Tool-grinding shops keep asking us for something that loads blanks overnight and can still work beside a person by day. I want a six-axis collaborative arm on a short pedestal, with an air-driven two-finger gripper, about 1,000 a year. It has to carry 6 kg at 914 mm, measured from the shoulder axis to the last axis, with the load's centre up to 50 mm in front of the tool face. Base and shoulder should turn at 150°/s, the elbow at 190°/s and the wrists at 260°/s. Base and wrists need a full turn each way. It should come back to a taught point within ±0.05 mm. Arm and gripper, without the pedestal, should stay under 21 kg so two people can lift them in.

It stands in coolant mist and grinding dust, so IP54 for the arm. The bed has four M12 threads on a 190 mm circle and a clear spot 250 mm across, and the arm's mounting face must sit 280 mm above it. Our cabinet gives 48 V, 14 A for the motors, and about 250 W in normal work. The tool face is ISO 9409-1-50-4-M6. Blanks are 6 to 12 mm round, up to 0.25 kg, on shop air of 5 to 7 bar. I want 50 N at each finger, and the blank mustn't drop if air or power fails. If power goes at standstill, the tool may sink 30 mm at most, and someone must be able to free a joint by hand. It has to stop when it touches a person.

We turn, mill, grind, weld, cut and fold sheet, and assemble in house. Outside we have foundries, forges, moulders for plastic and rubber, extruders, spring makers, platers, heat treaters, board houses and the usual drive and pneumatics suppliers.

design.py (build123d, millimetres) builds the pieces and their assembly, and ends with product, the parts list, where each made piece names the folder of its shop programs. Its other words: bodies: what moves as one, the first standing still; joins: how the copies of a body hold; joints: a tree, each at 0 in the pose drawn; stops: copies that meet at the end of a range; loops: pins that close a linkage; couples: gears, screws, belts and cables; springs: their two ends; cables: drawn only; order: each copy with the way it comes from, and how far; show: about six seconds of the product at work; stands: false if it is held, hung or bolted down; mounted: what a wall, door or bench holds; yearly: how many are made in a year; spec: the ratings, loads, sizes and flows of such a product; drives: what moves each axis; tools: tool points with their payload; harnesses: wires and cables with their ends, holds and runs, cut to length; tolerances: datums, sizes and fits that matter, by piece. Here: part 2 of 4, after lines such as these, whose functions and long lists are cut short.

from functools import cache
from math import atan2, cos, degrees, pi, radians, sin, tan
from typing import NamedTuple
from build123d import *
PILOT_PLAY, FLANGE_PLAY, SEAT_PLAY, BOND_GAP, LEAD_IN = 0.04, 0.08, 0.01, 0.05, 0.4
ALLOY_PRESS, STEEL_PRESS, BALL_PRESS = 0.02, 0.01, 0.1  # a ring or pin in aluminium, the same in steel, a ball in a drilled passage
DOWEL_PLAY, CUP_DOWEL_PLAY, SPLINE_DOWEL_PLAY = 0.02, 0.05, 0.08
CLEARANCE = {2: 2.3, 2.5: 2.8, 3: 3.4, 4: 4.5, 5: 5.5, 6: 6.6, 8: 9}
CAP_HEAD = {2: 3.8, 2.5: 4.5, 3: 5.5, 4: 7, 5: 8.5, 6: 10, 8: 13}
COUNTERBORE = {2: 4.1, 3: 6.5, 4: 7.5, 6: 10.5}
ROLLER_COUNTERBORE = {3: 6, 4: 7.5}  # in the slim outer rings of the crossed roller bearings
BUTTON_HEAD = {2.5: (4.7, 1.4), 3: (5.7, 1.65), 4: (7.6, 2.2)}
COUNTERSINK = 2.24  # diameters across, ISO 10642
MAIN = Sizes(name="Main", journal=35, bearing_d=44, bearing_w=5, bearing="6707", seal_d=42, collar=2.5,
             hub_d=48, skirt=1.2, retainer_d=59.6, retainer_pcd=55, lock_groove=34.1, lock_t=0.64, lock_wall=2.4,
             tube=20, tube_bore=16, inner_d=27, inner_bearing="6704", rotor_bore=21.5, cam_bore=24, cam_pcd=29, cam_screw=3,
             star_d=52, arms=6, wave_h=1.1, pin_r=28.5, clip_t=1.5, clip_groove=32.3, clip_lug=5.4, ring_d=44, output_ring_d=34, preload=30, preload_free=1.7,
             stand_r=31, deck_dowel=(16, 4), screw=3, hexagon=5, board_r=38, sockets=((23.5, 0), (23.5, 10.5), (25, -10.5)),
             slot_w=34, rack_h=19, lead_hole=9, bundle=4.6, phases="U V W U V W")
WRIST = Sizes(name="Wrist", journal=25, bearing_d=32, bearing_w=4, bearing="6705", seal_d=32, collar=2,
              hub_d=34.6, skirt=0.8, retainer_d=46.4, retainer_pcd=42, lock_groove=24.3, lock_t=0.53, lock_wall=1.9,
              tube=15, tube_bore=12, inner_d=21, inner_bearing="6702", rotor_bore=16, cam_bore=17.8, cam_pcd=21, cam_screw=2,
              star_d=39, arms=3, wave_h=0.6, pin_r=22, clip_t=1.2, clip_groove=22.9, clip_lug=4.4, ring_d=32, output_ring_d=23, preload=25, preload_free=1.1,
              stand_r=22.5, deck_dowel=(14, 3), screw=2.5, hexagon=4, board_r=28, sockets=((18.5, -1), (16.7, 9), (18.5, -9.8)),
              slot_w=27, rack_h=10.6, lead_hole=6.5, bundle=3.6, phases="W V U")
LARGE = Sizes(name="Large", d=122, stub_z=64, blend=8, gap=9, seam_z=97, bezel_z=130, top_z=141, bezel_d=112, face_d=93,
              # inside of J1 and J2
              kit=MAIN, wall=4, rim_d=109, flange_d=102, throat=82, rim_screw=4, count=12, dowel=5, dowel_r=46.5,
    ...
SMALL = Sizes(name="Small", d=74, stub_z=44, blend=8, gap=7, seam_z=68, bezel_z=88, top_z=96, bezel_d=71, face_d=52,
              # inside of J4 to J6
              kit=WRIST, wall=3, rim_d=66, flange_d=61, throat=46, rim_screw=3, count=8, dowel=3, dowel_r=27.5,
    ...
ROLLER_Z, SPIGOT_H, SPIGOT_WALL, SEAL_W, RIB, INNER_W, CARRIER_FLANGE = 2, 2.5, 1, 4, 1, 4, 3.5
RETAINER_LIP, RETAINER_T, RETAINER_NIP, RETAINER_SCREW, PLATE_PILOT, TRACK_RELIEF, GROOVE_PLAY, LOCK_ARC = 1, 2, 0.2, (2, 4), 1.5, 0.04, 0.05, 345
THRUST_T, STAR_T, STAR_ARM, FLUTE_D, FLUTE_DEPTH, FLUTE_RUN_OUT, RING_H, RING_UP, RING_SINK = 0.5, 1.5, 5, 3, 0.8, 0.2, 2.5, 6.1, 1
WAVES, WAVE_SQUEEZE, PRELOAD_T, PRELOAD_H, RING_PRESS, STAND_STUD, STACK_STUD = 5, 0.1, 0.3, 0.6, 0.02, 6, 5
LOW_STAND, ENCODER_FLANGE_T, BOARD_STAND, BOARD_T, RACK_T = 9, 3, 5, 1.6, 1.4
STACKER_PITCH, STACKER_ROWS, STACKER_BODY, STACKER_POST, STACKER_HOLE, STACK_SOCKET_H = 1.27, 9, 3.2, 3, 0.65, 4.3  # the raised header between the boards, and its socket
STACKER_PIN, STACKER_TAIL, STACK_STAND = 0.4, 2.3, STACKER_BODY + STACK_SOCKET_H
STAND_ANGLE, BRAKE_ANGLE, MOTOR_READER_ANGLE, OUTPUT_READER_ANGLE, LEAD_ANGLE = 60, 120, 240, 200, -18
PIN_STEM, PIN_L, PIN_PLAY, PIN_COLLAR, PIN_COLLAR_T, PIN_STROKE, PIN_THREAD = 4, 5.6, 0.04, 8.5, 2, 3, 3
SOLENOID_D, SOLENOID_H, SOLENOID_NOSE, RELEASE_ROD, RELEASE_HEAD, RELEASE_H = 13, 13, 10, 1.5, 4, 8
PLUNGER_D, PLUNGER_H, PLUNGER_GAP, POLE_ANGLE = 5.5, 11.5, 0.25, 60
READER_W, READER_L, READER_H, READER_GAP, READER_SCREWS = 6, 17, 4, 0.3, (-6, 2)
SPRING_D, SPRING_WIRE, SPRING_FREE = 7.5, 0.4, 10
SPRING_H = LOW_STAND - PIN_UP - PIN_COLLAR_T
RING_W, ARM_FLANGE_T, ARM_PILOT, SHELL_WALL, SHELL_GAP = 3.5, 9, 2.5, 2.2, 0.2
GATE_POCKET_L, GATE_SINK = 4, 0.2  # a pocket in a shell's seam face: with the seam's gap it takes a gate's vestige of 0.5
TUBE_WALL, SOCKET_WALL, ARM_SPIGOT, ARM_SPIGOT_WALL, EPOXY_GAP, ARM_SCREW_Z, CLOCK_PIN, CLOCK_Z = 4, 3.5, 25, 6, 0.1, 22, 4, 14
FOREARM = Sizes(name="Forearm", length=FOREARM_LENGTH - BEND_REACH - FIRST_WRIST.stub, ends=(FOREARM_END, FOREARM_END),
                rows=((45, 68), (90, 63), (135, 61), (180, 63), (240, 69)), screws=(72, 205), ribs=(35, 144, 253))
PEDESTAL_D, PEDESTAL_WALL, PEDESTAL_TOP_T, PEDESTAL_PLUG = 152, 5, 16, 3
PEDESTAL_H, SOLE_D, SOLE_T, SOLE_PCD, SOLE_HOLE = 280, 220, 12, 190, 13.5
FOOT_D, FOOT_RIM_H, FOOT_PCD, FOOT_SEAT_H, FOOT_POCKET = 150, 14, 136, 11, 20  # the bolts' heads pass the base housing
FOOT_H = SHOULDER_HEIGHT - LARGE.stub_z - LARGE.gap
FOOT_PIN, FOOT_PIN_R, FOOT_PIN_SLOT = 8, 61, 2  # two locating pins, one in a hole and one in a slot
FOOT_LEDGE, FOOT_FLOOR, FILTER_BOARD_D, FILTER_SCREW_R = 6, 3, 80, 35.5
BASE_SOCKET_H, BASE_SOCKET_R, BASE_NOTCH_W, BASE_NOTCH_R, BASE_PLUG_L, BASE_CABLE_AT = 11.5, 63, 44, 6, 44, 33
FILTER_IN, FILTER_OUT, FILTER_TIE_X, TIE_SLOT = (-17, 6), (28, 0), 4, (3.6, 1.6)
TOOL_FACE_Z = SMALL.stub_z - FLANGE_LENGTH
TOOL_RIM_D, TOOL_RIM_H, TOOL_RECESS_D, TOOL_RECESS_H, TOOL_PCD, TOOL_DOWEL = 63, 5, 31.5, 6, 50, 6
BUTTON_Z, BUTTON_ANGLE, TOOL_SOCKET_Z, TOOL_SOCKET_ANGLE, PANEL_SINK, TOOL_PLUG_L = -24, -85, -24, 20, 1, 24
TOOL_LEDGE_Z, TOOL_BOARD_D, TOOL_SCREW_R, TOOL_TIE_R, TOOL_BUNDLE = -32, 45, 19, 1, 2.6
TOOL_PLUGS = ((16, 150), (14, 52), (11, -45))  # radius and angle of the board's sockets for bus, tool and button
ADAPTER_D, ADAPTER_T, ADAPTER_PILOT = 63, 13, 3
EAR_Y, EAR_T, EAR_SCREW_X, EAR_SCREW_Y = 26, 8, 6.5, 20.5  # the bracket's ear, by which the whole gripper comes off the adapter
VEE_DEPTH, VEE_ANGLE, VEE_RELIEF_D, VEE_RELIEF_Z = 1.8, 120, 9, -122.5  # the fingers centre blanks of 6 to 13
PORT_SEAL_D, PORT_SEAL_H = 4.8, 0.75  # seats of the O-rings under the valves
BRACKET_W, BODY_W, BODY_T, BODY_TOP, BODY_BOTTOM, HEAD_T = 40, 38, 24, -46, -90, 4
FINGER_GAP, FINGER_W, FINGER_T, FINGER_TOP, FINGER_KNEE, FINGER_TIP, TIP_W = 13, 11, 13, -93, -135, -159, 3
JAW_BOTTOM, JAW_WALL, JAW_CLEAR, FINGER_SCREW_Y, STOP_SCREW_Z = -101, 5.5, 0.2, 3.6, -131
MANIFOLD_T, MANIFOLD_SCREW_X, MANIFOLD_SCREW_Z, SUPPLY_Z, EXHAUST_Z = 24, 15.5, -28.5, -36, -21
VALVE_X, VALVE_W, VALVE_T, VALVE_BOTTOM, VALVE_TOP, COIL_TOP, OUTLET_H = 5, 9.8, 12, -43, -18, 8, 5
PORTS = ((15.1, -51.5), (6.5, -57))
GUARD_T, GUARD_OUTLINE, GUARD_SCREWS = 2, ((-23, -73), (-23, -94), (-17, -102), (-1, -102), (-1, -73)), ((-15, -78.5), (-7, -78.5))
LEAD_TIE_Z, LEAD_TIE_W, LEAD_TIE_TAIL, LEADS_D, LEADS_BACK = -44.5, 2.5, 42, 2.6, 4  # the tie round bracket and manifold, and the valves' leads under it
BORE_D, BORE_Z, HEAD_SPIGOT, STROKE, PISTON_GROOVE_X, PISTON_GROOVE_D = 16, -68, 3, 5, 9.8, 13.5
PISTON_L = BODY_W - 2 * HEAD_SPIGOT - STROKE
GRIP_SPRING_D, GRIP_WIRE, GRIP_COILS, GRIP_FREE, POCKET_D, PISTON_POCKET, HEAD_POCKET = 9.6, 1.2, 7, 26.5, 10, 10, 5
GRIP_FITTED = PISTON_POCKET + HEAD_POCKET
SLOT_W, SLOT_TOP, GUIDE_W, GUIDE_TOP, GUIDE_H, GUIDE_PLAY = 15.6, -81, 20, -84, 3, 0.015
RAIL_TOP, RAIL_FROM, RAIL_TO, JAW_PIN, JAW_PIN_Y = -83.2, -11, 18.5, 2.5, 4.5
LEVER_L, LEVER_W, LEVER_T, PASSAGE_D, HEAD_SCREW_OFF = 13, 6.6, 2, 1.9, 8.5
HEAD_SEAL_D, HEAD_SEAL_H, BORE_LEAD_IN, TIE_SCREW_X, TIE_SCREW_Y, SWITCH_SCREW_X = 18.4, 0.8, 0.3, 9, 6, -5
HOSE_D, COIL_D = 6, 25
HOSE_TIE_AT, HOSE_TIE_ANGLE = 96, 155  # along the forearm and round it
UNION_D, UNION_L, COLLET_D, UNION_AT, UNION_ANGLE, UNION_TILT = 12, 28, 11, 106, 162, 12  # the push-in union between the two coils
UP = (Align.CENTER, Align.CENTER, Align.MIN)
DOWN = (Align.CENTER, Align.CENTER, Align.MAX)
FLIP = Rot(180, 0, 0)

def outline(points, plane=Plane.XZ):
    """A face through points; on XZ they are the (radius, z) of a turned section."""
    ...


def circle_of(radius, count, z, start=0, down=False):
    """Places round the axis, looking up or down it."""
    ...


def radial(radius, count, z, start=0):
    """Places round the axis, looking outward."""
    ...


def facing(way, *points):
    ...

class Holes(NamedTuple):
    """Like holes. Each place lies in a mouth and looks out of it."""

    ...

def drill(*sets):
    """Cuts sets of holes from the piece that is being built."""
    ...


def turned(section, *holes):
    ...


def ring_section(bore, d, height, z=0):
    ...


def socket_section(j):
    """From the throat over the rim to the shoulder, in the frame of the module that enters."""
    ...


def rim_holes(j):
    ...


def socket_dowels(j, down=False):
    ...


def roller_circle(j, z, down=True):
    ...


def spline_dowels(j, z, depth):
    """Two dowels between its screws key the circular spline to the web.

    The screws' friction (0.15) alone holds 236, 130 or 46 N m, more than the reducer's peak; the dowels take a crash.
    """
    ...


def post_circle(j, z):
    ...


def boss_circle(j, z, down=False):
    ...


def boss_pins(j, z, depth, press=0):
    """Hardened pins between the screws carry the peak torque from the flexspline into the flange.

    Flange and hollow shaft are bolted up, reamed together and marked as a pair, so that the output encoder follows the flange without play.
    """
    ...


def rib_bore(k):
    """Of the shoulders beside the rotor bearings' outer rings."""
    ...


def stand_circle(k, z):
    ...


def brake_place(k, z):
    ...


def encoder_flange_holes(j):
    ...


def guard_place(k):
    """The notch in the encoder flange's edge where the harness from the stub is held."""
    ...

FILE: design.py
def make_wire_guard(k):
    """A slit rubber bush that grips the harness."""
    r, t = k.bundle / 2, ENCODER_FLANGE_T
    with BuildPart() as guard:
        revolve(outline([(r, -1, 0.3), (r + 2, -1, 0.3), (r + 2, 0), (r + 1.25, 0), (r + 1.25, t), (r + 2, t), (r + 2, t + 1, 0.3), (r, t + 1, 0.3)]), Axis.Z, revolution_arc=356)
    return guard.part


def ring_recess(k):
    """Across the recess in the encoder flange under the output's encoder ring."""
    return k.output_ring_d + 1


def make_encoder_flange(j):
    k = j.kit
    with BuildPart() as flange:
        with BuildSketch():
            Circle(k.stand_r + 4)
            with PolarLocations(j.post_r / 2, 3, STAND_ANGLE):
                SlotCenterToCenter(j.post_r, 2.6 * k.screw)
            with Locations(*brake_place(k, 0)):
                Circle(SOLENOID_D / 2 + 1)
            with Locations(guard_place(k) * Pos(-4.5, 0, 0)):
                RectangleRounded(12, 12, 2)
            with Locations(guard_place(k)):
                Circle(k.bundle / 2 + 1.2, mode=Mode.SUBTRACT)
        extrude(amount=ENCODER_FLANGE_T)
        with Locations((0, 0, ENCODER_FLANGE_T)):
            Cylinder(ring_recess(k) / 2, RING_SINK, align=DOWN, mode=Mode.SUBTRACT)
        drill(*encoder_flange_holes(j))
    return flange.part


def tail_ring_section(k):
    bore, r = k.tube / 2 - 0.08, k.tube / 2 + 1.54  # the press closes its bore; the encoder ring over it keeps it in
    return [(bore, -ENCODER_FLANGE_T, LEAD_IN), (r, -ENCODER_FLANGE_T, 0.3), (r, 0), (r + 1, 0), (r + 1, 0.7), (bore, 0.7)]


def make_tail_ring(k):
    return turned(tail_ring_section(k))


def stack_place(k):
    """Of the connector between the two boards."""
    return 0.8, k.stand_r - 9.5


def stacker_pins():
    return GridLocations(STACKER_PITCH, STACKER_PITCH, STACKER_ROWS, 2)


def make_power_board(k):
    with BuildPart() as board:
        with BuildSketch():
            Circle(k.board_r)
            Circle(k.tube_bore / 2 + 1, mode=Mode.SUBTRACT)
            with Locations(brake_place(k, 0)[0] * Pos(10, 0, 0)):
                SlotCenterToCenter(20, SOLENOID_D + 1, mode=Mode.SUBTRACT)
            with Locations(*stand_circle(k, 0)):
                Circle(k.screw / 2 + 0.1, mode=Mode.SUBTRACT)
            with Locations(stack_place(k)), stacker_pins():
                Circle(STACKER_HOLE / 2, mode=Mode.SUBTRACT)
            if k is WRIST:  # room for the cap's posts
                with Locations(*post_circle(SMALL, 0)):
                    Circle(3, mode=Mode.SUBTRACT)
        extrude(amount=BOARD_T)
    return board.part


def make_control_board(k):
    with BuildPart() as board:
        with BuildSketch():
            Circle(k.board_r - 2)
            Circle(k.tube_bore / 2 + 1, mode=Mode.SUBTRACT)
            with Locations((k.board_r + 3, 0)):  # open over the power board's sockets
                RectangleRounded(2 * k.board_r, k.slot_w, 9, mode=Mode.SUBTRACT)
            with Locations(brake_place(k, 0)[0] * Pos(10, 0, 0)):  # for the brake's hand release
                SlotCenterToCenter(20, RELEASE_HEAD + 1, mode=Mode.SUBTRACT)
            with Locations(*stand_circle(k, 0)):
                Circle(k.screw / 2 + 0.1, mode=Mode.SUBTRACT)
            with Locations(stack_place(k)), stacker_pins():
                Circle(STACKER_HOLE / 2, mode=Mode.SUBTRACT)
            if k is WRIST:  # room for the cap's bosses
                with Locations(*post_circle(SMALL, 0)):
                    Circle(4.3, mode=Mode.SUBTRACT)
        extrude(amount=BOARD_T)
    return board.part


def rack_line(k):
    """The underside of the wire rack, as (y, z)."""
    y = k.stand_r * sin(radians(STAND_ANGLE))
    half = [(y + k.screw, 0), (y - k.screw - 1.4, 0), (k.slot_w / 4, k.rack_h - RACK_T)]
    return half + [(-a, b) for a, b in half[::-1]]


def rack_feet(k, z):
    return [Pos(0, side * k.stand_r * sin(radians(STAND_ANGLE)), z) for side in (1, -1)]


def make_wire_rack(k):
    under = rack_line(k)
    over = [(y + 0.7 * side, z + RACK_T) for (y, z), side in zip(under, (0, 1, 1, -1, -1, 0))]
    with BuildPart() as rack:
        extrude(outline(under + over[::-1], Plane.YZ), k.screw + 1, both=True)
        with BuildSketch():
            SlotOverall(2 * under[0][0] - 0.2, 2 * k.screw + 1, rotation=90)
            with GridLocations(0, k.bundle + 2, 1, 2):  # for the harness's tie
                Rectangle(3.2, 1.8, mode=Mode.SUBTRACT)
        extrude(amount=k.rack_h, mode=Mode.INTERSECT)
        drill(Holes(rack_feet(k, RACK_T), k.screw + 0.2, RACK_T))
    return rack.part


# ================================================================ bought pieces inside a module
# The circular splines have their catalogue mounting. The gears' dowel holes, the wide bores of cup and cam, the slim crossed roller bearings and the wave washers are made to order.
def race_sections(bore, d, width, pitch, roller):
    # Inner and outer ring; the balls or rollers and the seals are one ridge on the inner
    p, c = pitch / 2, width / 2
    inner = [(bore / 2, 0, 0.3), (p - 0.25, 0), (p - 0.25, c - roller), (p, c - roller), (p + roller, c), (p, c + roller), (p - 0.25, c + roller), (p - 0.25, width), (bore / 2, width, 0.3)]
    outer = [(p + 0.1, 0), (d / 2, 0, 0.3), (d / 2, width, 0.3), (p + 0.1, width), (p + 0.1, c + roller), (p + 0.1 + roller, c), (p + 0.1, c - roller)]
    return inner, outer


def roller_sections(j):
    return race_sections(j.roller_bore, j.roller_d, j.roller_w, j.roller_pitch, j.roller_w / 6)


def roller_threads(j):
    return Holes(circle_of(j.inner_pcd / 2, j.count, 0, 0, True), j.screw, j.roller_w, "tapped")


def make_roller_inner_ring(j):
    return turned(roller_sections(j)[0], roller_threads(j))


def roller_screws(j):
    return Holes(roller_circle(j, 0), CLEARANCE[j.screw], j.roller_w, seat=ROLLER_COUNTERBORE[j.screw], sink=j.screw + 0.3)


def make_roller_outer_ring(j):
    return turned(roller_sections(j)[1], roller_screws(j))


def make_ball_ring(bore, d, width, outer):
    return turned(race_sections(bore, d, width, (bore + d) / 2, (d - bore) / 9)[outer])


def gear_pitch(j):
    return 2.54 * j.gear  # a strain wave gear's size is its pitch circle in tenths of an inch


def spline_screws(j):
    return Holes(circle_of(j.spline_pcd / 2, j.spline_count, j.cam_z), CLEARANCE[j.screw], j.spline_w)


def make_circular_spline(j):
    bore = 0.501 * gear_pitch(j)  # it has 202 fine teeth, the flexspline 200, both drawn as smooth faces
    return turned([(bore, j.spline_z - 2), (j.spline_pilot / 2 - 0.01, j.spline_z - 2, LEAD_IN), (j.spline_pilot / 2 - 0.01, j.spline_z),
                   (j.spline_d / 2, j.spline_z), (j.spline_d / 2, j.cam_z, LEAD_IN), (bore, j.cam_z)], spline_screws(j),
                  spline_dowels(j, j.cam_z, j.spline_w)._replace(d=j.screw + SPLINE_DOWEL_PLAY))


def make_flexspline(j):
    r, t, boss, low = 0.4965 * gear_pitch(j), 0.012 * gear_pitch(j), j.boss_d / 2, ROLLER_Z + 0.6
    return turned([(j.kit.tube / 2, ROLLER_Z), (boss, ROLLER_Z), (boss, low), (r - t / 2, low, 2 * t), (r - t / 2, j.spline_z - t), (r, j.spline_z),
                   (r, j.cam_z), (r - 1.5 * t, j.cam_z), (r - 1.5 * t, low + t, 1.5 * t), (boss, low + t), (boss, ROLLER_Z + j.boss_t),
                   (j.kit.tube / 2, ROLLER_Z + j.boss_t, LEAD_IN)], Holes(boss_circle(j, ROLLER_Z, True), j.boss_screw + 0.3, j.boss_t),
                  boss_pins(j, ROLLER_Z, j.boss_t, -CUP_DOWEL_PLAY))


def cam_screws(j):
    return Holes(circle_of(j.kit.cam_pcd / 2, 4, j.spline_z, 0, True), j.kit.cam_screw + 0.2, j.spline_w)


def make_wave_generator(j):
    # The cam and its thin ball bearing are oval by a few tenths, and drawn round
    ball, mid, r, floor = 0.07 * gear_pitch(j), 0.41 * gear_pitch(j), 0.477 * gear_pitch(j), j.spline_z + j.spline_w / 2
    with BuildPart() as cam:
        revolve(outline([(j.kit.cam_bore / 2, j.spline_z), (r, j.spline_z, 0.3), (r, j.cam_z - 0.3), (mid + 0.4 * ball, j.cam_z - 0.3), (mid + 0.4 * ball, floor),
                         (mid - 0.4 * ball, floor), (mid - 0.4 * ball, j.cam_z), (j.kit.cam_bore / 2, j.cam_z, 0.3)]), Axis.Z)
        with Locations(*circle_of(mid, 23, floor, 8)):
            Sphere(ball / 2)
        drill(cam_screws(j))
    return cam.part


def make_stator_stack(j):
    with BuildPart() as stack:
        revolve(outline([(j.stator_bore / 2, 0), (j.spline_d / 2, 0), (j.spline_d / 2, j.stack, 0.3), (j.stator_bore / 2, j.stack)]), Axis.Z)
        with PolarLocations(j.stator_bore / 2, 18):
            Box(2.4, 1.2, j.stack, align=UP, mode=Mode.SUBTRACT)
    return stack.part


def make_stator_windings(j):
    inner, outer = j.stator_bore / 2 + 1.3, j.spline_d / 2 - j.stator_rim
    with BuildPart() as windings:
        for root, tip in ((0, -j.winding), (j.stack, j.stack + j.winding)):
            revolve(outline([(inner, root), (outer, root), (outer, tip, 1), (inner, tip, 1)]), Axis.Z)
            with Locations(*circle_of((inner + outer) / 2, 18, tip, LEAD_ANGLE + 10)):  # between the coils
                Box(outer - inner + 2, 0.9, 1.5 * j.winding, mode=Mode.SUBTRACT)
    return windings.part


def make_magnet_rotor(j):
    r = j.stator_bore / 2 - 0.6
    with BuildPart() as rotor:
        revolve(outline([(j.magnet_bore / 2, 0, 0.3), (r, 0), (r, j.stack + 4), (j.magnet_bore / 2, j.stack + 4)]), Axis.Z)
        with PolarLocations(r, 20):
            Box(r - j.magnet_bore / 2, 0.5, j.stack + 4, align=UP, mode=Mode.SUBTRACT)
    return rotor.part


def make_lip_seal(k):
    r, out = k.journal / 2, k.seal_d / 2
    return turned([(out - 0.8, 0), (out, 0), (out, SEAL_W, 0.3), (r + 0.6, SEAL_W), (r - 0.1, 1), (r + 0.3, 0.3), (r + 1, 0.3), (r + 1.3, SEAL_W - 1), (out - 0.8, SEAL_W - 1)])


def make_lock_ring(k):
    """One turn of flat wire without lugs, so that it lies under the bearing's rib."""
    with BuildPart() as ring:
        revolve(outline(ring_section(k.lock_groove, k.lock_groove + 2 * k.lock_wall, k.lock_t)), Axis.Z, revolution_arc=LOCK_ARC)
    return ring.part


def wave_ring(bore, d, t, height):
    reach, heights = d / 2 + 0.5, (-WAVE_SQUEEZE, height + WAVE_SQUEEZE - t)
    across = [-reach, *[-(bore + d) / 4 * cos(pi * n / WAVES) for n in range(1, WAVES)], reach]
    crests = [(x, heights[n % 2]) for n, x in enumerate(across)]
    with BuildPart() as washer:
        with BuildSketch(Plane.XZ):
            with BuildLine():
                under = Spline(crests, tangents=[(1, 0)] * len(crests))
                over = Spline([(x, z + t) for x, z in crests], tangents=[(1, 0)] * len(crests))
                Line(under @ 0, over @ 0)
                Line(under @ 1, over @ 1)
            make_face()
        extrude(amount=reach, both=True)
        revolve(outline(ring_section(bore, d, 3, -1)), Axis.Z, mode=Mode.INTERSECT)
    return washer.part


def make_wave_washer(j):
    """Presses the phosphated and oiled brake star with 520, 275 or 105 N, half of what flattens it or less.

    With a friction of 0.10 on two faces (radii together 35.3, in the wrist 25.3) the star slips at 184, 97 or 27 N m at the joint:
     The upper thrust washer sets that
    on the bench without moving the star: it is also cut from strip of 0.35 to 0.65, in steps of 0.05."""
    return wave_ring(j.kit.journal - 0.7, j.wave_d, j.wave_t, j.kit.wave_h)


def make_preload_spring(k):
    return wave_ring(rib_bore(k), k.bearing_d - 0.4, PRELOAD_T, PRELOAD_H)


def make_circlip(k):
    r = k.clip_groove / 2
    with BuildPart() as clip:
        with BuildSketch():
            with Locations((0, 0.6)):
                Circle(r + 2.6)
            Rectangle(12, r + k.clip_lug, align=(Align.CENTER, Align.MAX))
            Circle(r + k.clip_lug, mode=Mode.INTERSECT)
            Circle(r, mode=Mode.SUBTRACT)
            Rectangle(4, 2 * r, align=(Align.CENTER, Align.MAX), mode=Mode.SUBTRACT)
            with Locations((-4, 2.6 - r - k.clip_lug), (4, 2.6 - r - k.clip_lug)):
                Circle(1, mode=Mode.SUBTRACT)
        extrude(amount=k.clip_t)
    return clip.part


def puller_threads(bore, d):
    return Holes(circle_of((bore + d) / 4, 3, RING_H), 2, RING_H, "tapped")


def make_encoder_ring(bore, d):
    """A light press on its ground seat; a puller in the three threads draws it off unharmed."""
    return turned([(bore / 2, 0, 0.15), (d / 2, 0), (d / 2, RING_H), (bore / 2, RING_H)], puller_threads(bore, d))


def reader_screws():
    return Holes([Pos(0, y, READER_H) for y in READER_SCREWS], CLEARANCE[2], READER_H, seat=COUNTERBORE[2], sink=2.5)


def make_encoder_reader():
    with BuildPart() as reader:
        Box(READER_W, READER_L, READER_H, align=UP)
        fillet(reader.edges().filter_by(Axis.Z), 1)
        drill(reader_screws())
    return reader.part


def pole(r):
    """The height of the plunger's cone at a radius."""
    return PLUNGER_H + (PLUNGER_D / 2 - r) / tan(radians(POLE_ANGLE / 2))


def make_solenoid():
    """144 ohms. For 0.1 s it gets the full 48 V: 650 ampere-turns pull over 1.5 N on the cone across the 3 mm, against 0.75 N of the spring.

    A quarter duty, 1 W, then holds with 4 N against 1.5 N. Plunger and tail rod hang free in their bores: only the brake sleeve guides them.
    """
    bore, rod, below = PLUNGER_D / 2 + PLUNGER_GAP, RELEASE_ROD / 2 + 2 * PLUNGER_GAP, SPRING_H + ENCODER_FLANGE_T
    return turned([(bore, -ENCODER_FLANGE_T), (SOLENOID_NOSE / 2, -ENCODER_FLANGE_T), (SOLENOID_NOSE / 2, 0), (SOLENOID_D / 2, 0),
                   (SOLENOID_D / 2, SOLENOID_H, 0.5), (rod, SOLENOID_H), (rod, pole(rod) - below), (bore, pole(bore) - below)])


def make_solenoid_plunger():
    """Its tail stands over the control board: with the cap off, lifting the head frees the joint without power."""
    r, rod, top = PIN_THREAD / 2, RELEASE_ROD / 2, SPRING_H + ENCODER_FLANGE_T + SOLENOID_H + RELEASE_H
    return turned([(r + 0.1, 0), (PLUNGER_D / 2, 0), (PLUNGER_D / 2, PLUNGER_H), (rod, pole(rod)), (rod, top - 1.5),
                   (RELEASE_HEAD / 2, top - 1.5), (RELEASE_HEAD / 2, top, 0.4), (0, top), (0, 6.5), (r, 6.5), (r, 1.5), (r + 0.1, 1.4)])


def make_brake_spring():
    return turned(ring_section(SPRING_D - 2 * SPRING_WIRE, SPRING_D, SPRING_H))  # five coils, drawn as the tube that they fill


def make_stack_header():
    """The control board's socket seats on its tall body, with the whole of the posts inside."""
    with BuildPart() as header:
        Box(STACKER_ROWS * STACKER_PITCH, 3.4, STACKER_BODY, align=UP)
        with Locations((0, 0, STACKER_BODY + STACKER_POST)), stacker_pins():
            Box(STACKER_PIN, STACKER_PIN, STACKER_POST + STACKER_BODY + STACKER_TAIL, align=DOWN)
    return header.part


def make_stack_socket():
    """Hangs under the control board. Its contacts, 1.2 to 2 inside the mouths, are left out"""
    with BuildPart() as socket:
        Box(STACKER_ROWS * STACKER_PITCH, 3, STACK_SOCKET_H, align=DOWN)
        with stacker_pins():
            Box(STACKER_PIN, STACKER_PIN, STACKER_TAIL, align=UP)
        with Locations((0, 0, -STACK_SOCKET_H)), stacker_pins():
            Box(STACKER_PIN + 0.15, STACKER_PIN + 0.15, STACKER_POST + 0.5, align=UP, mode=Mode.SUBTRACT)
    return socket.part


def standoff_socket(length):
    return min(length - 1, 6)


def make_standoff(k, length, stud):
    with BuildPart() as standoff:
        with BuildSketch():
            RegularPolygon(k.hexagon / 2, 6, major_radius=False, rotation=30)
        extrude(amount=length)
        Cylinder(k.screw / 2, stud, align=DOWN)
        drill(Holes([Pos(0, 0, length)], k.screw, standoff_socket(length), "flat", True))
    return standoff.part


# ================================================================ arms
def socket_bore(e):
    return e.tube - 2 * SOCKET_WALL


def arm_flange_section(e):
    """Its rim shows as the bright ring, the step behind the rim centres the shells' ends, and the spigot is bonded into the tube."""
    pilot, step, spigot = (e.throat - PILOT_PLAY) / 2, e.d / 2 - SHELL_WALL - 0.1, (socket_bore(e) - EPOXY_GAP) / 2
    bore, end = socket_bore(e) / 2 - ARM_SPIGOT_WALL, ARM_FLANGE_T + ARM_SPIGOT
    return [(bore, -ARM_PILOT, 1), (pilot, -ARM_PILOT, 0.5), (pilot, 0), (e.d / 2, 0, 0.3), (e.d / 2, RING_W, 0.3), (step, RING_W),
            (step - 0.25, ARM_FLANGE_T, 0.3), (spigot, ARM_FLANGE_T), (spigot, end, 1), (bore, end, 1)]


def arm_flange_holes(e):
    return [Holes(circle_of(e.pcd / 2, e.count, 0, 180 / e.count, True), CLEARANCE[e.screw], ARM_FLANGE_T),
            Holes(circle_of(e.pcd / 2, 2, 0, 90, True), e.dowel, ARM_FLANGE_T, "reamed")]


def spigot_circle(e, d):
    """Radial screws, between the flange's own, back the bond up."""
    return radial(d / 2, e.count // 2, ARM_SCREW_Z, 360 / e.count)


def spigot_holes(e):
    """The pin clocks the flange in a slot of the tube, so that the axes at a link's two ends are parallel."""
    d = socket_bore(e) - EPOXY_GAP
    return [Holes(spigot_circle(e, d), 4, ARM_SPIGOT_WALL + 1.2, "tapped"), Holes(radial(d / 2, 1, CLOCK_Z), CLOCK_PIN - ALLOY_PRESS, ARM_SPIGOT_WALL + 0.3, "reamed")]


def make_arm_flange(e):
    return turned(arm_flange_section(e), *arm_flange_holes(e), *spigot_holes(e))


def arm_ends(a):
    return Location(), Pos(0, 0, a.length) * FLIP


def arm_tube_section(a):
    """Both ends are faced and bored."""
    r, socket, low, high = a.ends[0].tube / 2, socket_bore(a.ends[0]) / 2, ARM_FLANGE_T, a.length - ARM_FLANGE_T
    return [(socket, low, LEAD_IN), (r, low), (r, high), (socket, high, LEAD_IN), (socket, high - ARM_SPIGOT), (r - TUBE_WALL, high - ARM_SPIGOT - 1),
            (r - TUBE_WALL, low + ARM_SPIGOT + 1), (socket, low + ARM_SPIGOT)]


def arm_tube_holes(a):
    d = a.ends[0].tube
    return [Holes([place for z in a.screws for place in radial(d / 2, 2, z, 90)], 3, TUBE_WALL + 0.3, "tapped"),
            Holes([end * place for end, e in zip(arm_ends(a), a.ends) for place in spigot_circle(e, d)], 4.3, TUBE_WALL)]


def make_arm_tube(a):
    with BuildPart() as tube:
        revolve(outline(arm_tube_section(a)), Axis.Z)
        with BuildSketch(Plane.YZ):  # the clocking pins' slots, milled in one set-up
            with Locations((0, ARM_FLANGE_T), (0, a.length - ARM_FLANGE_T)):
                SlotCenterToCenter(2 * (CLOCK_Z + 0.5 - ARM_FLANGE_T), CLOCK_PIN + 0.02, rotation=90)
        extrude(amount=a.ends[0].tube, mode=Mode.SUBTRACT)
        drill(*arm_tube_holes(a))
    return tube.part


def shell_line(a, wall=0.0):
    rows = [(RING_W + SHELL_GAP, a.ends[0].d), *a.rows, (a.length - RING_W - SHELL_GAP, a.ends[1].d)]
    return Edge.make_spline([Vector(d / 2 - wall, 0, z) for z, d in rows])


def shell_radius(a, z):
    return shell_line(a).intersect(Plane.XY.offset(z)).vertices()[0].X


def shell_body(a, wall=0.0):
    """The half on +y of the waisted form."""
    line = shell_line(a, wall)
    start, end = line @ 0, line @ 1
    with BuildPart() as body:
        revolve(Face(Wire([line, *Wire.make_polygon([end, (0, 0, end.Z), (0, 0, start.Z), start], close=False).edges()])), Axis.Z, revolution_arc=180)
        split(bisect_by=Plane((0, SHELL_GAP, 0), z_dir=(0, 1, 0)), keep=Keep.TOP)
    return body.part


def shell_screws(a):
    """Each head lies just under the shell's crown."""
    crowns = [(shell_radius(a, z), z) for z in a.screws]
    return [Holes(facing((0, 1, 0), (0, r + 0.5, z)), CLEARANCE[3], r + 0.5 - a.ends[0].tube / 2, seat=3 * COUNTERSINK + 2) for r, z in crowns]


def shell_gate(a):
    """The outer edge of the pocket's floor, at the waist. The other shell, turned half round, has its gate in the other seam."""
    z, waist = min(a.rows, key=lambda row: row[1])
    return Pos(waist / 2, SHELL_GAP + GATE_SINK, z)


def gate_pocket(a):
    with BuildPart() as pocket:
        with Locations(shell_gate(a) * Pos(-SHELL_WALL / 2, -GATE_SINK / 2, 0)):
            Box(SHELL_WALL + 0.2, GATE_SINK, GATE_POCKET_L)
    return pocket.part


@cache
def shell_room(a):
    tube = a.ends[0].tube / 2
    with BuildPart() as saddles:  # ribs and screw bosses that sit on the tube
        for z in a.ribs:
            with BuildSketch(Plane((0, 0.7 * tube, z), x_dir=(1, 0, 0), z_dir=(0, 1, 0))):
                Rectangle(1.5 * tube, 1.2)
            extrude(amount=35, taper=-0.6)
        for z in a.screws:
            with Locations(*facing((0, 1, 0), (0, tube - 1, z))):
                Cone(3.6, 4.6, 25, align=UP)
        Cylinder(tube, a.length, align=UP, mode=Mode.SUBTRACT)
    with BuildPart() as room:
        add(shell_body(a, SHELL_WALL))
        add(saddles.part, mode=Mode.SUBTRACT)
        add(gate_pocket(a))
    return room.part


@cache
def shell_skin(a):
    with BuildPart() as skin:
        add(shell_body(a))
        drill(*shell_screws(a))
    return skin.part


def make_arm_shell(a):
    with BuildPart() as shell:
        add(shell_skin(a))
        add(shell_room(a), mode=Mode.SUBTRACT)
    return shell.part


# ================================================================ pedestal, and the foot in the frame of J1's output
FOOT_Z = -LARGE.gap - FOOT_H


def make_pedestal_sole():
    with BuildPart() as sole:
        with BuildSketch():
            Circle(SOLE_D / 2)
            Circle(PEDESTAL_D / 2 - PEDESTAL_WALL - 2, mode=Mode.SUBTRACT)
            with PolarLocations(SOLE_PCD / 2, 4, 45):
                Circle(SOLE_HOLE / 2, mode=Mode.SUBTRACT)
        extrude(amount=SOLE_T)
    return sole.part


def make_pedestal_tube():
    return turned(ring_section(PEDESTAL_D - 2 * PEDESTAL_WALL, PEDESTAL_D, PEDESTAL_H - SOLE_T - PEDESTAL_TOP_T, SOLE_T))


def pedestal_top_section():
    r, plug, low = PEDESTAL_D / 2, PEDESTAL_D / 2 - PEDESTAL_WALL - 0.2, -PEDESTAL_TOP_T - PEDESTAL_PLUG
    return [(r - 24, low, 1), (plug, low, LEAD_IN), (plug, -PEDESTAL_TOP_T), (r, -PEDESTAL_TOP_T), (r, 0, 0.5), (r - 24, 0, 1)]


def pedestal_holes():
    return [Holes(circle_of(FOOT_PCD / 2, 4, 0, 45), 8, 11, "tapped", True), Holes(circle_of(FOOT_PIN_R, 2, 0), FOOT_PIN, FOOT_PIN, "reamed", True)]


def make_pedestal_top():
    return turned(pedestal_top_section(), *pedestal_holes())


def foot_section():
    ledge = FILTER_SCREW_R - 3.5
    return [(0, FOOT_Z), (FOOT_D / 2, FOOT_Z, 0.6), (FOOT_D / 2, FOOT_Z + FOOT_RIM_H), (LARGE.d / 2, -LARGE.gap), *socket_section(LARGE)[::-1],
            (LARGE.throat / 2, FOOT_Z + FOOT_LEDGE), (ledge, FOOT_Z + FOOT_LEDGE), (ledge, FOOT_Z + FOOT_FLOOR), (0, FOOT_Z + FOOT_FLOOR)]


def foot_bolts():
    return Holes(circle_of(FOOT_PCD / 2, 4, -LARGE.gap, 45), CLEARANCE[8], FOOT_H, seat=FOOT_POCKET, sink=FOOT_H - FOOT_SEAT_H)


def base_socket_hole():
    return Holes(radial(BASE_SOCKET_R, 1, FOOT_Z + BASE_SOCKET_H, -90), 16, 12, "tapped", True)


def filter_screws():
    return Holes(circle_of(FILTER_SCREW_R, 3, FOOT_Z + FOOT_LEDGE, 60), 3, FOOT_LEDGE, "tapped")


def foot_holes():
    relief = Holes([Pos(FILTER_OUT[0] + 4, y, FOOT_Z + FOOT_LEDGE) for y in (-4.5, 4.5)], 13, 2.5, "flat", True)  # under the pins of the filter board's socket
    pin = Holes(circle_of(FOOT_PIN_R, 1, FOOT_Z, 0, True), FOOT_PIN + 0.02, FOOT_PIN + 0.5, "reamed", True)
    passage = Holes(base_socket_hole().at, 11, BASE_SOCKET_R - LARGE.throat / 2 + 1)
    return [foot_bolts(), filter_screws(), socket_dowels(LARGE), rim_holes(LARGE), base_socket_hole(), passage, relief, pin]


def make_foot():
    with BuildPart() as foot:
        revolve(outline(foot_section()), Axis.Z)
        with BuildSketch(Plane.XY.offset(FOOT_Z)):  # room for a spanner on the base socket and for fingers on its plug
            with Locations((0, -BASE_SOCKET_R)):
                RectangleRounded(BASE_NOTCH_W, BASE_NOTCH_W, BASE_NOTCH_R, align=(Align.CENTER, Align.MAX))
        extrude(amount=FOOT_H, mode=Mode.SUBTRACT)
        with BuildSketch(Plane.XY.offset(FOOT_Z)):
            with Locations((-FOOT_PIN_R, 0)):
                SlotCenterToCenter(FOOT_PIN_SLOT, FOOT_PIN + 0.02)
        extrude(amount=FOOT_PIN + 0.5, mode=Mode.SUBTRACT)
        drill(*foot_holes())
    return foot.part


def make_round_board(d, screws, tie, bundle, *pegs):
    with BuildPart() as board:
        with BuildSketch():
            Circle(d / 2)
            with Locations(*[(place.position.X, place.position.Y) for place in screws.at]):
                Circle(screws.d / 2 + 0.1, mode=Mode.SUBTRACT)
            with Locations(tie):  # a tie through these slots keeps the joint's twist from the plug
                with GridLocations(0, bundle + TIE_SLOT[1], 1, 2):
                    SlotOverall(*TIE_SLOT, mode=Mode.SUBTRACT)
            for peg in pegs:
                with Locations(peg):
                    Circle(1.5, mode=Mode.SUBTRACT)
        extrude(amount=BOARD_T)
    return board.part


FILTER_TIE = Pos(FILTER_TIE_X, 0)


def make_filter_board():
    pegs = [(FILTER_IN[0] + x, FILTER_IN[1] - 4.03) for x in (-6.3, 6.3)] + [(FILTER_OUT[0] - 1.74, FILTER_OUT[1] + y) for y in (-5.35, 5.35)]  # of the Mini-Fit and the Micro-Fit socket
    return make_round_board(FILTER_BOARD_D, filter_screws(), FILTER_TIE, MAIN.bundle, *pegs)


def make_panel_socket(thread, nose, hexagon):
    """Screws into the wall; the plug's nut screws onto its nose."""
    with BuildPart() as socket:
        with BuildSketch():
            RegularPolygon(hexagon / 2, 6, major_radius=False)
        extrude(amount=3)
        Cylinder(thread / 2, 10, align=DOWN)
        Cylinder(nose / 2, 11, align=UP)
    return socket.part


def plug_section(nose, nut, length):
    r = nut / 2
    return [(nose / 2, 3), (r, 3, 0.4), (r, 14, 0.4), (r - 1, 14), (r - 1, 15), (r - 0.3, 15), (r - 0.3, length - 8), (r - 2, length), (0, length), (0, 11), (nose / 2, 11)]


def make_tool_plug():
    return turned(plug_section(8, 11, TOOL_PLUG_L))


def make_base_plug():
    with BuildPart() as plug:
        revolve(outline(plug_section(17, 21, BASE_PLUG_L)), Axis.Z)
        with Locations(Location((0, 0, BASE_CABLE_AT), (0, 90, 0))):  # the cable leaves downward
            Cone(8.5, 6.5, 24, align=UP)
    return plug.part

# ================================================================ tool flange, in the frame of J6's output
def tool_flange_section():
    ledge, rim = TOOL_SCREW_R - 3, (TOOL_RIM_D - 0.02) / 2
    return [(0, TOOL_FACE_Z + TOOL_RECESS_H), (TOOL_RECESS_D / 2, TOOL_FACE_Z + TOOL_RECESS_H), (TOOL_RECESS_D / 2, TOOL_FACE_Z, 0.5), (rim, TOOL_FACE_Z, 0.5),
            (rim, TOOL_FACE_Z + TOOL_RIM_H), (SMALL.d / 2, TOOL_FACE_Z + TOOL_RIM_H + 4), (SMALL.d / 2, -SMALL.gap, 0.3), *socket_section(SMALL)[::-1],
            (SMALL.throat / 2, TOOL_LEDGE_Z), (ledge, TOOL_LEDGE_Z), (ledge, TOOL_LEDGE_Z - 3.5), (0, TOOL_LEDGE_Z - 3.5)]


def tool_board_screws():
    return Holes(circle_of(TOOL_SCREW_R, 3, TOOL_LEDGE_Z, 90), 2.5, 5.5, "tapped", True)


def panel_holes():
    places = radial(SMALL.d / 2, 1, BUTTON_Z, BUTTON_ANGLE) + radial(SMALL.d / 2, 1, TOOL_SOCKET_Z, TOOL_SOCKET_ANGLE)
    return Holes(places, 10, (SMALL.d - SMALL.throat) / 2 + 1, "tapped", seat=15, sink=PANEL_SINK)


def tool_flange_holes():
    relief = Holes(circle_of(TOOL_PLUGS[0][0] + 1.5, 1, TOOL_LEDGE_Z, TOOL_PLUGS[0][1]), 10.5, 2.5, "flat", True)  # under the pins of the bus socket
    return [Holes(circle_of(TOOL_PCD / 2, 4, TOOL_FACE_Z, 45, True), 6, 9.5, "tapped", True),
            Holes(circle_of(TOOL_PCD / 2, 1, TOOL_FACE_Z, 180, True), TOOL_DOWEL, TOOL_DOWEL + 0.5, "reamed", True),
            tool_board_screws(), socket_dowels(SMALL), rim_holes(SMALL), panel_holes(), relief]


def make_tool_flange():
    return turned(tool_flange_section(), *tool_flange_holes())


TOOL_TIE = circle_of(TOOL_TIE_R, 1, 0, TOOL_PLUGS[0][1])[0]


def make_tool_board():
    return make_round_board(TOOL_BOARD_D, tool_board_screws(), TOOL_TIE, TOOL_BUNDLE)


def make_lit_button():
    return turned([(0, -11), (5, -11), (5, 0), (7, 0), (7, 2, 0.8), (4.6, 2), (4.6, 1.4), (4.2, 1.4), (4.2, 2.8, 0.5), (0, 2.8)])


# ================================================================ gripper
def tie_places(z, side=1, down=False):
    """Two screws (side 1) tie bracket and body together; pairs of dowels (side -1) locate adapter, bracket and body."""
    return [Pos(x, side * TIE_SCREW_Y, z) * (FLIP if down else Rot()) for x in (-TIE_SCREW_X, TIE_SCREW_X)]


def tie_dowels(z, down=False):
    return Holes(tie_places(z, -1, down), 3 + DOWEL_PLAY * down, 3 + 0.5 * down, "reamed", True)


def ear_places(z):
    return facing((0, 0, -1), (-EAR_SCREW_X, EAR_SCREW_Y, z), (EAR_SCREW_X, EAR_SCREW_Y, z))


def adapter_section():
    pilot = (TOOL_RECESS_D - PILOT_PLAY) / 2
    return [(0, -ADAPTER_T), (ADAPTER_D / 2, -ADAPTER_T, 0.5), (ADAPTER_D / 2, 0, 0.5), (pilot, 0), (pilot, ADAPTER_PILOT, 0.5), (0, ADAPTER_PILOT)]


def adapter_holes():
    return [Holes(circle_of(TOOL_PCD / 2, 4, -ADAPTER_T, 45, True), CLEARANCE[6], ADAPTER_T, seat=COUNTERBORE[6], sink=7),
            Holes(ear_places(-ADAPTER_T), 5, ADAPTER_T, "tapped"),
            Holes(circle_of(TOOL_PCD / 2, 1, 0, 180), TOOL_DOWEL, TOOL_DOWEL, "reamed", True), tie_dowels(-ADAPTER_T, True)]


def make_gripper_adapter():
    return turned(adapter_section(), *adapter_holes())


def manifold_places(y):
    return facing((0, -1, 0), (-MANIFOLD_SCREW_X, y, MANIFOLD_SCREW_Z), (MANIFOLD_SCREW_X, y, MANIFOLD_SCREW_Z))


def bracket_holes():
    return [Holes(tie_places(-ADAPTER_T), CLEARANCE[4], -ADAPTER_T - BODY_TOP, seat=COUNTERBORE[4], sink=4.2), tie_dowels(-ADAPTER_T), tie_dowels(BODY_TOP, True),
            Holes([place * FLIP for place in ear_places(-ADAPTER_T)], CLEARANCE[5], EAR_T), Holes(manifold_places(-BODY_T / 2), 3, 7, "tapped", True)]


def make_valve_bracket():
    with BuildPart() as bracket:
        with Locations((0, 0, BODY_TOP)):
            Box(BRACKET_W, BODY_T, -ADAPTER_T - BODY_TOP, align=UP)
        with Locations((0, 0, -ADAPTER_T)):
            Box(BRACKET_W, EAR_Y, EAR_T, align=(Align.CENTER, Align.MIN, Align.MAX))
        drill(*bracket_holes())
    return bracket.part


def head_places(x):
    """The screws of the right-hand head; the left-hand one is the same, turned half round."""
    return facing((1, 0, 0), (x, HEAD_SCREW_OFF, BORE_Z + HEAD_SCREW_OFF), (x, -HEAD_SCREW_OFF, BORE_Z - HEAD_SCREW_OFF))


def air_ports():
    return Holes(facing((0, -1, 0), *[(x, -BODY_T / 2, z) for x, z in PORTS]), 5, 5.2, "tapped", True)


def air_passages():
    """From the two ports to the two ends of the bore; a ball plugs each where it was drilled in."""
    (end_x, _), (port_x, port_z) = PORTS
    return [Holes(facing((0, 0, 1), (end_x, 0, BODY_TOP), (-end_x, 0, BODY_TOP)), PASSAGE_D, BODY_TOP - BORE_Z - BORE_D / 2 + 0.5),
            Holes(facing((-1, 0, 0), (-BODY_W / 2, 0, port_z)), PASSAGE_D + 0.5, BODY_W / 2 + port_x + 1, blind=True)]


def body_holes():
    heads = head_places(BODY_W / 2)
    # With the jaws shut, a rod through this hole lines the piston up for the drive pin, and a drift drives the pin out again.
    drift = Holes([Pos(-STROKE / 2, -JAW_PIN_Y, BODY_TOP)], JAW_PIN, BODY_TOP - BORE_Z - 5)
    return [Holes(heads + [Rot(0, 0, 180) * place for place in heads], 3, 7, "tapped", True), Holes(tie_places(BODY_TOP), 4, 7.4, "tapped", True),
            drift, tie_dowels(BODY_TOP), Holes([Pos(0, 0, SLOT_TOP) * FLIP], JAW_PIN, 3, "reamed", True), air_ports(),
            Holes(air_ports().at, 1.8, BODY_T / 2 + 0.3, blind=True), *air_passages(),
            Holes(facing((0, -1, 0), *[(x, -BODY_T / 2, z) for x, z in GUARD_SCREWS]), 2.5, 4.8, "tapped", True),
            Holes(facing((0, 1, 0), (SWITCH_SCREW_X, BODY_T / 2, BORE_Z - 10)), 2, 4.8, "tapped", True)]


def make_gripper_body():
    with BuildPart() as body:
        with Locations((0, 0, BODY_BOTTOM)):
            Box(BODY_W, BODY_T, BODY_TOP - BODY_BOTTOM, align=UP)
            Box(BODY_W, SLOT_W, SLOT_TOP - BODY_BOTTOM, align=UP, mode=Mode.SUBTRACT)
        with Locations((0, 0, GUIDE_TOP)):
            Box(BODY_W, GUIDE_W, GUIDE_H, align=DOWN, mode=Mode.SUBTRACT)
        with Locations(*radial(BODY_W / 2, 2, BORE_Z)):
            Cylinder(BORE_D / 2, BODY_W / 2, align=DOWN, mode=Mode.SUBTRACT)
            Cylinder(HEAD_SEAL_D / 2, HEAD_SEAL_H, align=DOWN, mode=Mode.SUBTRACT)
        with Locations(*radial(BODY_W / 2 - HEAD_SEAL_H, 2, BORE_Z)):
            Cone(BORE_D / 2 - BORE_LEAD_IN, BORE_D / 2 + BORE_LEAD_IN, 2 * BORE_LEAD_IN, align=DOWN, mode=Mode.SUBTRACT)
        with BuildSketch(Plane.XY.offset(SLOT_TOP)):  # the drive pin's slot, which also vents the piston's middle
            with Locations((0, -JAW_PIN_Y)):
                SlotCenterToCenter(STROKE + 0.4, JAW_PIN + 0.5)
        extrude(amount=BORE_Z - SLOT_TOP - 3, mode=Mode.SUBTRACT)
        drill(*body_holes())
    return body.part


def head_screws():
    return Holes(head_places(BODY_W / 2 + HEAD_T), CLEARANCE[3], HEAD_T, seat=3 * COUNTERSINK)


def head_pocket():
    return Holes(facing((-1, 0, 0), (BODY_W / 2 - HEAD_SPIGOT, 0, BORE_Z)), POCKET_D, HEAD_POCKET, "flat", True)


def make_end_head():
    with BuildPart() as head:
        with Locations(((BODY_W + HEAD_T) / 2, 0, BODY_BOTTOM)):
            Box(HEAD_T, BODY_T, BODY_TOP - BODY_BOTTOM, align=UP)
        with Locations(*radial(BODY_W / 2, 1, BORE_Z)):
            Cylinder((BORE_D - PILOT_PLAY) / 2, HEAD_SPIGOT, align=DOWN)
        chamfer(head.edges().sort_by(Axis.X)[0], LEAD_IN)
        drill(head_screws(), head_pocket())
    return head.part


def piston_section():
    r, end = BORE_D / 2 - 0.04, PISTON_L / 2
    half = [(r, PISTON_GROOVE_X - 1), (PISTON_GROOVE_D / 2, PISTON_GROOVE_X - 1), (PISTON_GROOVE_D / 2, PISTON_GROOVE_X + 1), (r, PISTON_GROOVE_X + 1),
            (r, end - 1.5, 0.3), (r - 1.5, end - 1.5), (r - 1.5, end, 0.3)]
    pocket = [(POCKET_D / 2, end, 0.3), (POCKET_D / 2, end - PISTON_POCKET), (0, end - PISTON_POCKET)]
    return [(0, -end)] + [(p[0], -p[1], *p[2:]) for p in half[::-1]] + half + pocket


def piston_holes():
    """For the drive pin and the switch magnet. The piston's +x looks down the gripper."""
    return [Holes(facing((1, 0, 0), (BORE_D / 2, -JAW_PIN_Y, 0)), JAW_PIN - ALLOY_PRESS, BORE_D, "reamed", False, 3.5, 3.2),
            Holes(facing((0, 1, 0), (0, BORE_D / 2, 0)), 4.05, 2.5, "flat", True)]


def make_piston():
    return turned(piston_section(), *piston_holes())


def make_grip_spring():
    """Shuts the jaws: with air or power lost it still pushes the piston with 59 N (open) to 33 N (shut).

    Its coils work between 490 and 870 MPa: shot-peened, they last for millions of strokes with a safety of 1.3.
    """
    return turned(ring_section(GRIP_SPRING_D - 2 * GRIP_WIRE, GRIP_SPRING_D, GRIP_FITTED))  # nine coils, drawn as the tube that they fill


def jaw_outline():
    inner, outer, under = FINGER_GAP / 2, FINGER_GAP / 2 + FINGER_W, BODY_BOTTOM - JAW_CLEAR
    return [(RAIL_FROM, RAIL_TOP), (RAIL_FROM, under), (inner, under), (inner, FINGER_TOP), (outer, FINGER_TOP), (outer, JAW_BOTTOM),
            (outer + JAW_WALL, JAW_BOTTOM), (outer + JAW_WALL, under), (RAIL_TO, under), (RAIL_TO, RAIL_TOP)]


def finger_places(x):
    return facing((1, 0, 0), *[(x, y, (FINGER_TOP + JAW_BOTTOM) / 2 + 0.4) for y in (-FINGER_SCREW_Y, FINGER_SCREW_Y)])


def jaw_holes():
    return [Holes(finger_places(FINGER_GAP / 2 + FINGER_W + JAW_WALL), CLEARANCE[3], JAW_WALL, seat=3 * COUNTERSINK),
            Holes([Pos(STROKE / 2, -JAW_PIN_Y, RAIL_TOP)], JAW_PIN - STEEL_PRESS, RAIL_TOP - BODY_BOTTOM + JAW_CLEAR, "reamed")]


def make_jaw():
    """Its rail fills the front half of the body's slot; the other jaw, turned half round, fills the rear half."""
    half = SLOT_W / 2 - GUIDE_PLAY
    with BuildPart() as jaw:
        extrude(outline(jaw_outline()), half, both=True)
        with Locations((RAIL_FROM, -half, GUIDE_TOP - GUIDE_H / 2)):
            Box(RAIL_TO - RAIL_FROM, (GUIDE_W - SLOT_W) / 2 - 0.2, GUIDE_H - 2 * GUIDE_PLAY, align=(Align.MIN, Align.MAX, Align.CENTER))
        with Locations((0, -GUIDE_PLAY / 2, BODY_BOTTOM - 2 * JAW_CLEAR)):
            Box(2 * BODY_W, SLOT_W, SLOT_W, align=(Align.CENTER, Align.MIN, Align.MIN), mode=Mode.SUBTRACT)
        drill(*jaw_holes())
    return jaw.part


def lever_pivot():
    return Holes([Pos(0, 0, LEVER_T)], JAW_PIN + 0.05, LEVER_T, "reamed")


def make_reversing_lever():
    with BuildPart() as lever:
        with BuildSketch():
            RectangleRounded(LEVER_W, LEVER_L, 1.2)
            with Locations((0, JAW_PIN_Y + 2.9), (0, -JAW_PIN_Y - 2.9)):
                SlotCenterToCenter(6, JAW_PIN + 0.2, rotation=90, mode=Mode.SUBTRACT)
        extrude(amount=LEVER_T)
        drill(lever_pivot())
    return lever.part


def finger_outline():
    inner, outer = FINGER_GAP / 2, FINGER_GAP / 2 + FINGER_W
    return [(inner, FINGER_TOP), (inner, FINGER_KNEE), (outer - TIP_W, FINGER_TIP), (outer, FINGER_TIP, 0.5), (outer, FINGER_TOP, 0.5)]


def finger_holes():
    outer = FINGER_GAP / 2 + FINGER_W
    return Holes(finger_places(outer) + facing((1, 0, 0), (outer, 0, STOP_SCREW_Z)), 3, 6, "tapped", True)


def vee_relief():
    """Parts the V-groove into two seats, so that it holds a blank at two places along its length."""
    return Holes(facing((-1, 0, 0), (FINGER_GAP / 2, 0, VEE_RELIEF_Z)), VEE_RELIEF_D, VEE_DEPTH + 0.4, "flat", True)


def make_finger():
    face, half = FINGER_GAP / 2, VEE_DEPTH * tan(radians(VEE_ANGLE / 2))
    with BuildPart() as finger:
        extrude(outline(finger_outline()), FINGER_T / 2, both=True)
        extrude(outline([(face, -half), (face + VEE_DEPTH, 0), (face, half)], Plane.XY.offset(FINGER_TIP)), FINGER_TOP - FINGER_TIP, mode=Mode.SUBTRACT)
        drill(finger_holes(), vee_relief())
    return finger.part


def make_jaw_guard():
    with BuildPart() as guard:
        with BuildSketch() as flat:
            Polygon(*GUARD_OUTLINE, align=None)
            fillet(flat.vertices(), 1.5)
            with Locations(*GUARD_SCREWS):
                Circle(CLEARANCE[2.5] / 2, mode=Mode.SUBTRACT)
        extrude(amount=GUARD_T)
    return guard.part


VALVE_Y = -BODY_T / 2 - MANIFOLD_T
GALLERY_Y = VALVE_Y + MANIFOLD_T / 2


def valve_places(x, y):
    return facing((0, -1, 0), (x - 2.3, y, MANIFOLD_SCREW_Z + 2.5), (x + 2.3, y, MANIFOLD_SCREW_Z - 2.5))


def galleries():
    """Supply from the left, exhaust to the right."""
    return facing((-1, 0, 0), (-BODY_W / 2, GALLERY_Y, SUPPLY_Z)) + facing((1, 0, 0), (BODY_W / 2, GALLERY_Y, EXHAUST_Z))


def manifold_holes():
    ports = facing((0, -1, 0), *[(x, VALVE_Y, z) for x in (-VALVE_X, VALVE_X) for z in (SUPPLY_Z, EXHAUST_Z)])
    return [Holes(galleries(), 5, 6, "tapped", True), Holes(galleries(), 3.5, BODY_W / 2 + VALVE_X + 2, blind=True),
            Holes(ports, 2, MANIFOLD_T / 2 - 0.5, seat=PORT_SEAL_D, sink=PORT_SEAL_H),
            Holes(manifold_places(VALVE_Y), CLEARANCE[3], MANIFOLD_T), Holes(valve_places(-VALVE_X, VALVE_Y) + valve_places(VALVE_X, VALVE_Y), 2, 5, "tapped", True)]


def make_valve_manifold():
    with BuildPart() as manifold:
        with Locations((0, GALLERY_Y, BODY_TOP)):
            Box(BODY_W, MANIFOLD_T, -ADAPTER_T - BODY_TOP - 1, align=UP)
        drill(*manifold_holes())
    return manifold.part


def make_valve_body():
    with BuildPart() as valve:
        with Locations((0, -VALVE_T / 2, VALVE_BOTTOM)):
            Box(VALVE_W, VALVE_T, VALVE_TOP - VALVE_BOTTOM, align=UP)
            chamfer(valve.edges().filter_by(Axis.Z), 0.4)
            Cylinder(3.6, OUTLET_H, align=DOWN)
        drill(Holes(valve_places(0, -VALVE_T), CLEARANCE[2], VALVE_T), Holes(facing((0, 1, 0), (0, 0, SUPPLY_Z), (0, 0, EXHAUST_Z)), 2, 3, "flat", True))
    return valve.part


def make_valve_coil():
    with BuildPart() as coil:
        with Locations((0, -VALVE_T / 2, VALVE_TOP)):
            Box(VALVE_W, VALVE_T - 1, COIL_TOP - VALVE_TOP, align=UP)
        chamfer(coil.edges().filter_by(Axis.Z), 0.6)
    return coil.part


def make_valve_lamp():
    return turned([(0, 0), (1.8, 0), (1.8, 1.2, 0.6), (0, 1.2)])


def make_elbow_fitting(d, axis_h, reach, needle=0):
    """M5 push-in elbow; the tube enters from +x."""
    with BuildPart() as fitting:
        Cylinder(2.5, 4, align=DOWN)
        with BuildSketch():
            RegularPolygon(4, 6, major_radius=False)
        extrude(amount=3)
        revolve(outline([(0, 3), (4.5, 3), (4.5, axis_h + 5, 1), (0, axis_h + 5)]), Axis.Z)
        with Locations(Location((0, 0, axis_h), (0, 90, 0))):
            add(turned([(0, 0), (3.3, 0), (3.3, 4), (d / 2, 6), (d / 2, reach - 2.5), (d / 2 - 1, reach - 2.5), (d / 2 - 1, reach - 1), (d / 2, reach - 1), (d / 2, reach), (0, reach)]))
        if needle:
            drill(Holes([Pos(0, 0, axis_h + 5)], needle, 4, "flat", True))
    return fitting.part


def make_throttle_knob():
    return turned([(0, -3), (2, -3), (2, 3), (4, 3, 0.3), (4, 7, 0.5), (0, 7)])


def make_silencer():
    return turned([(0, -4), (2.5, -4), (2.5, 0), (4, 0), (4, 3), (5, 3), (5, 18, 1.5), (0, 18)])


def make_jaw_switch():
    """Reed switch on the body's back, over the piston."""
    with BuildPart() as switch:
        with Locations((STROKE / 2, BODY_T / 2 + 2, BORE_Z)):
            Box(22, 4, 6)
        with Locations((SWITCH_SCREW_X, BODY_T / 2 + 1, BORE_Z - 7)):
            Box(6, 2, 12)
        drill(Holes(facing((0, 1, 0), (SWITCH_SCREW_X, BODY_T / 2 + 2, BORE_Z - 10)), CLEARANCE[2], 2))
    return switch.part


def make_lead_tie():
    x, y, leads_y = BRACKET_W / 2, BODY_T / 2, VALVE_Y + LEADS_BACK
    loop = outline([(-x, y), (-x, -y), (-BODY_W / 2, VALVE_Y), (BODY_W / 2, VALVE_Y), (BODY_W / 2 + LEADS_D, leads_y - 1), (BODY_W / 2 + LEADS_D, leads_y + 1), (x, y)], Plane.XY)
    with BuildPart() as tie:
        with BuildSketch():
            offset(loop, 1)
            add(loop, mode=Mode.SUBTRACT)
            with Locations((BODY_W / 2 + LEADS_D + 2, leads_y + 8)):  # the head and the tail
                Rectangle(4, 4.5)
                Rectangle(LEAD_TIE_TAIL, 1, align=(Align.MIN, Align.CENTER))
        extrude(amount=LEAD_TIE_W / 2, both=True)
    return tie.part


def make_hose_union():
    half = [(HOSE_D / 2, 0), (COLLET_D / 2, 0), (COLLET_D / 2, 1.5), (4, 1.5), (4, 3), (COLLET_D / 2, 3), (COLLET_D / 2, 5), (UNION_D / 2, 5, 0.4)]
    return turned(half + [(r, UNION_L - z, *edge) for r, z, *edge in half[::-1]])


def make_hose_tie():
    """Round the forearm and the air line that lies on it, on +y."""
    r = shell_radius(FOREARM, HOSE_TIE_AT) + 0.1
    with BuildPart() as tie:
        with BuildSketch():
            for t, mode in ((1, Mode.ADD), (0, Mode.SUBTRACT)):
                lean = (r - HOSE_D / 2) / (r + HOSE_D / 2)
                low, high = (Vector((size + t) * (1 - lean**2) ** 0.5, y + (size + t) * lean) for size, y in ((r, 0), (HOSE_D / 2, r + HOSE_D / 2)))
                with BuildLine():
                    Line(low, high)
                    ThreePointArc(high, (0, r + HOSE_D + t), (-high.X, high.Y))
                    Line((-high.X, high.Y), (-low.X, low.Y))
                    ThreePointArc((-low.X, low.Y), (0, -r - t), low)
                make_face(mode=mode)
            with Locations((r + 2.5, 0)):
                Rectangle(4, 5)
        extrude(amount=1.8, both=True)
    return tie.part


# ================================================================ standard parts
def make_screw(kind, d, length):
    if kind == "ISO4762":
        head = [(d / 2, 0), (CAP_HEAD[d] / 2, 0), (CAP_HEAD[d] / 2, d, d / 10)]
    elif kind == "ISO7380":
        across, high = BUTTON_HEAD[d]
        head = [(d / 2, 0), (across / 2, 0), (across / 2, 0.15 * high), (0.4 * across, 0.6 * high), (0.22 * across, high)]
    else:
        head = [(d / 2, d * (1 - COUNTERSINK) / 2), (d * COUNTERSINK / 2, 0)]
    top = head[-1][1]
    with BuildPart() as screw:
        revolve(outline([(0, -length), (d / 2, -length, 0.12 * d), *head, (0, top)]), Axis.Z)
        with BuildSketch(Plane.XY.offset(top)):
            RegularPolygon(d * (0.4 if kind == "ISO4762" else 0.32), 6, major_radius=False)
        extrude(amount=-d * (0.55 if kind == "ISO4762" else 0.35), mode=Mode.SUBTRACT)
    return screw.part


def make_dowel(d, length):
    return turned([(0, 0), (d / 2, 0, d / 10), (d / 2, length, d / 10), (0, length)])


def make_o_ring(bore, cord):
    with BuildPart() as ring:
        Torus((bore + cord) / 2, cord / 2)
    return ring.part


def make_ball(d):
    with BuildPart() as ball:
        Sphere(d / 2)
    return ball.part


# ================================================================ where the copies stand, and in what order they are fitted
PLACES, BODIES, JOINS, ORDER, STANDARD = {}, {"base": []}, [], [], {}
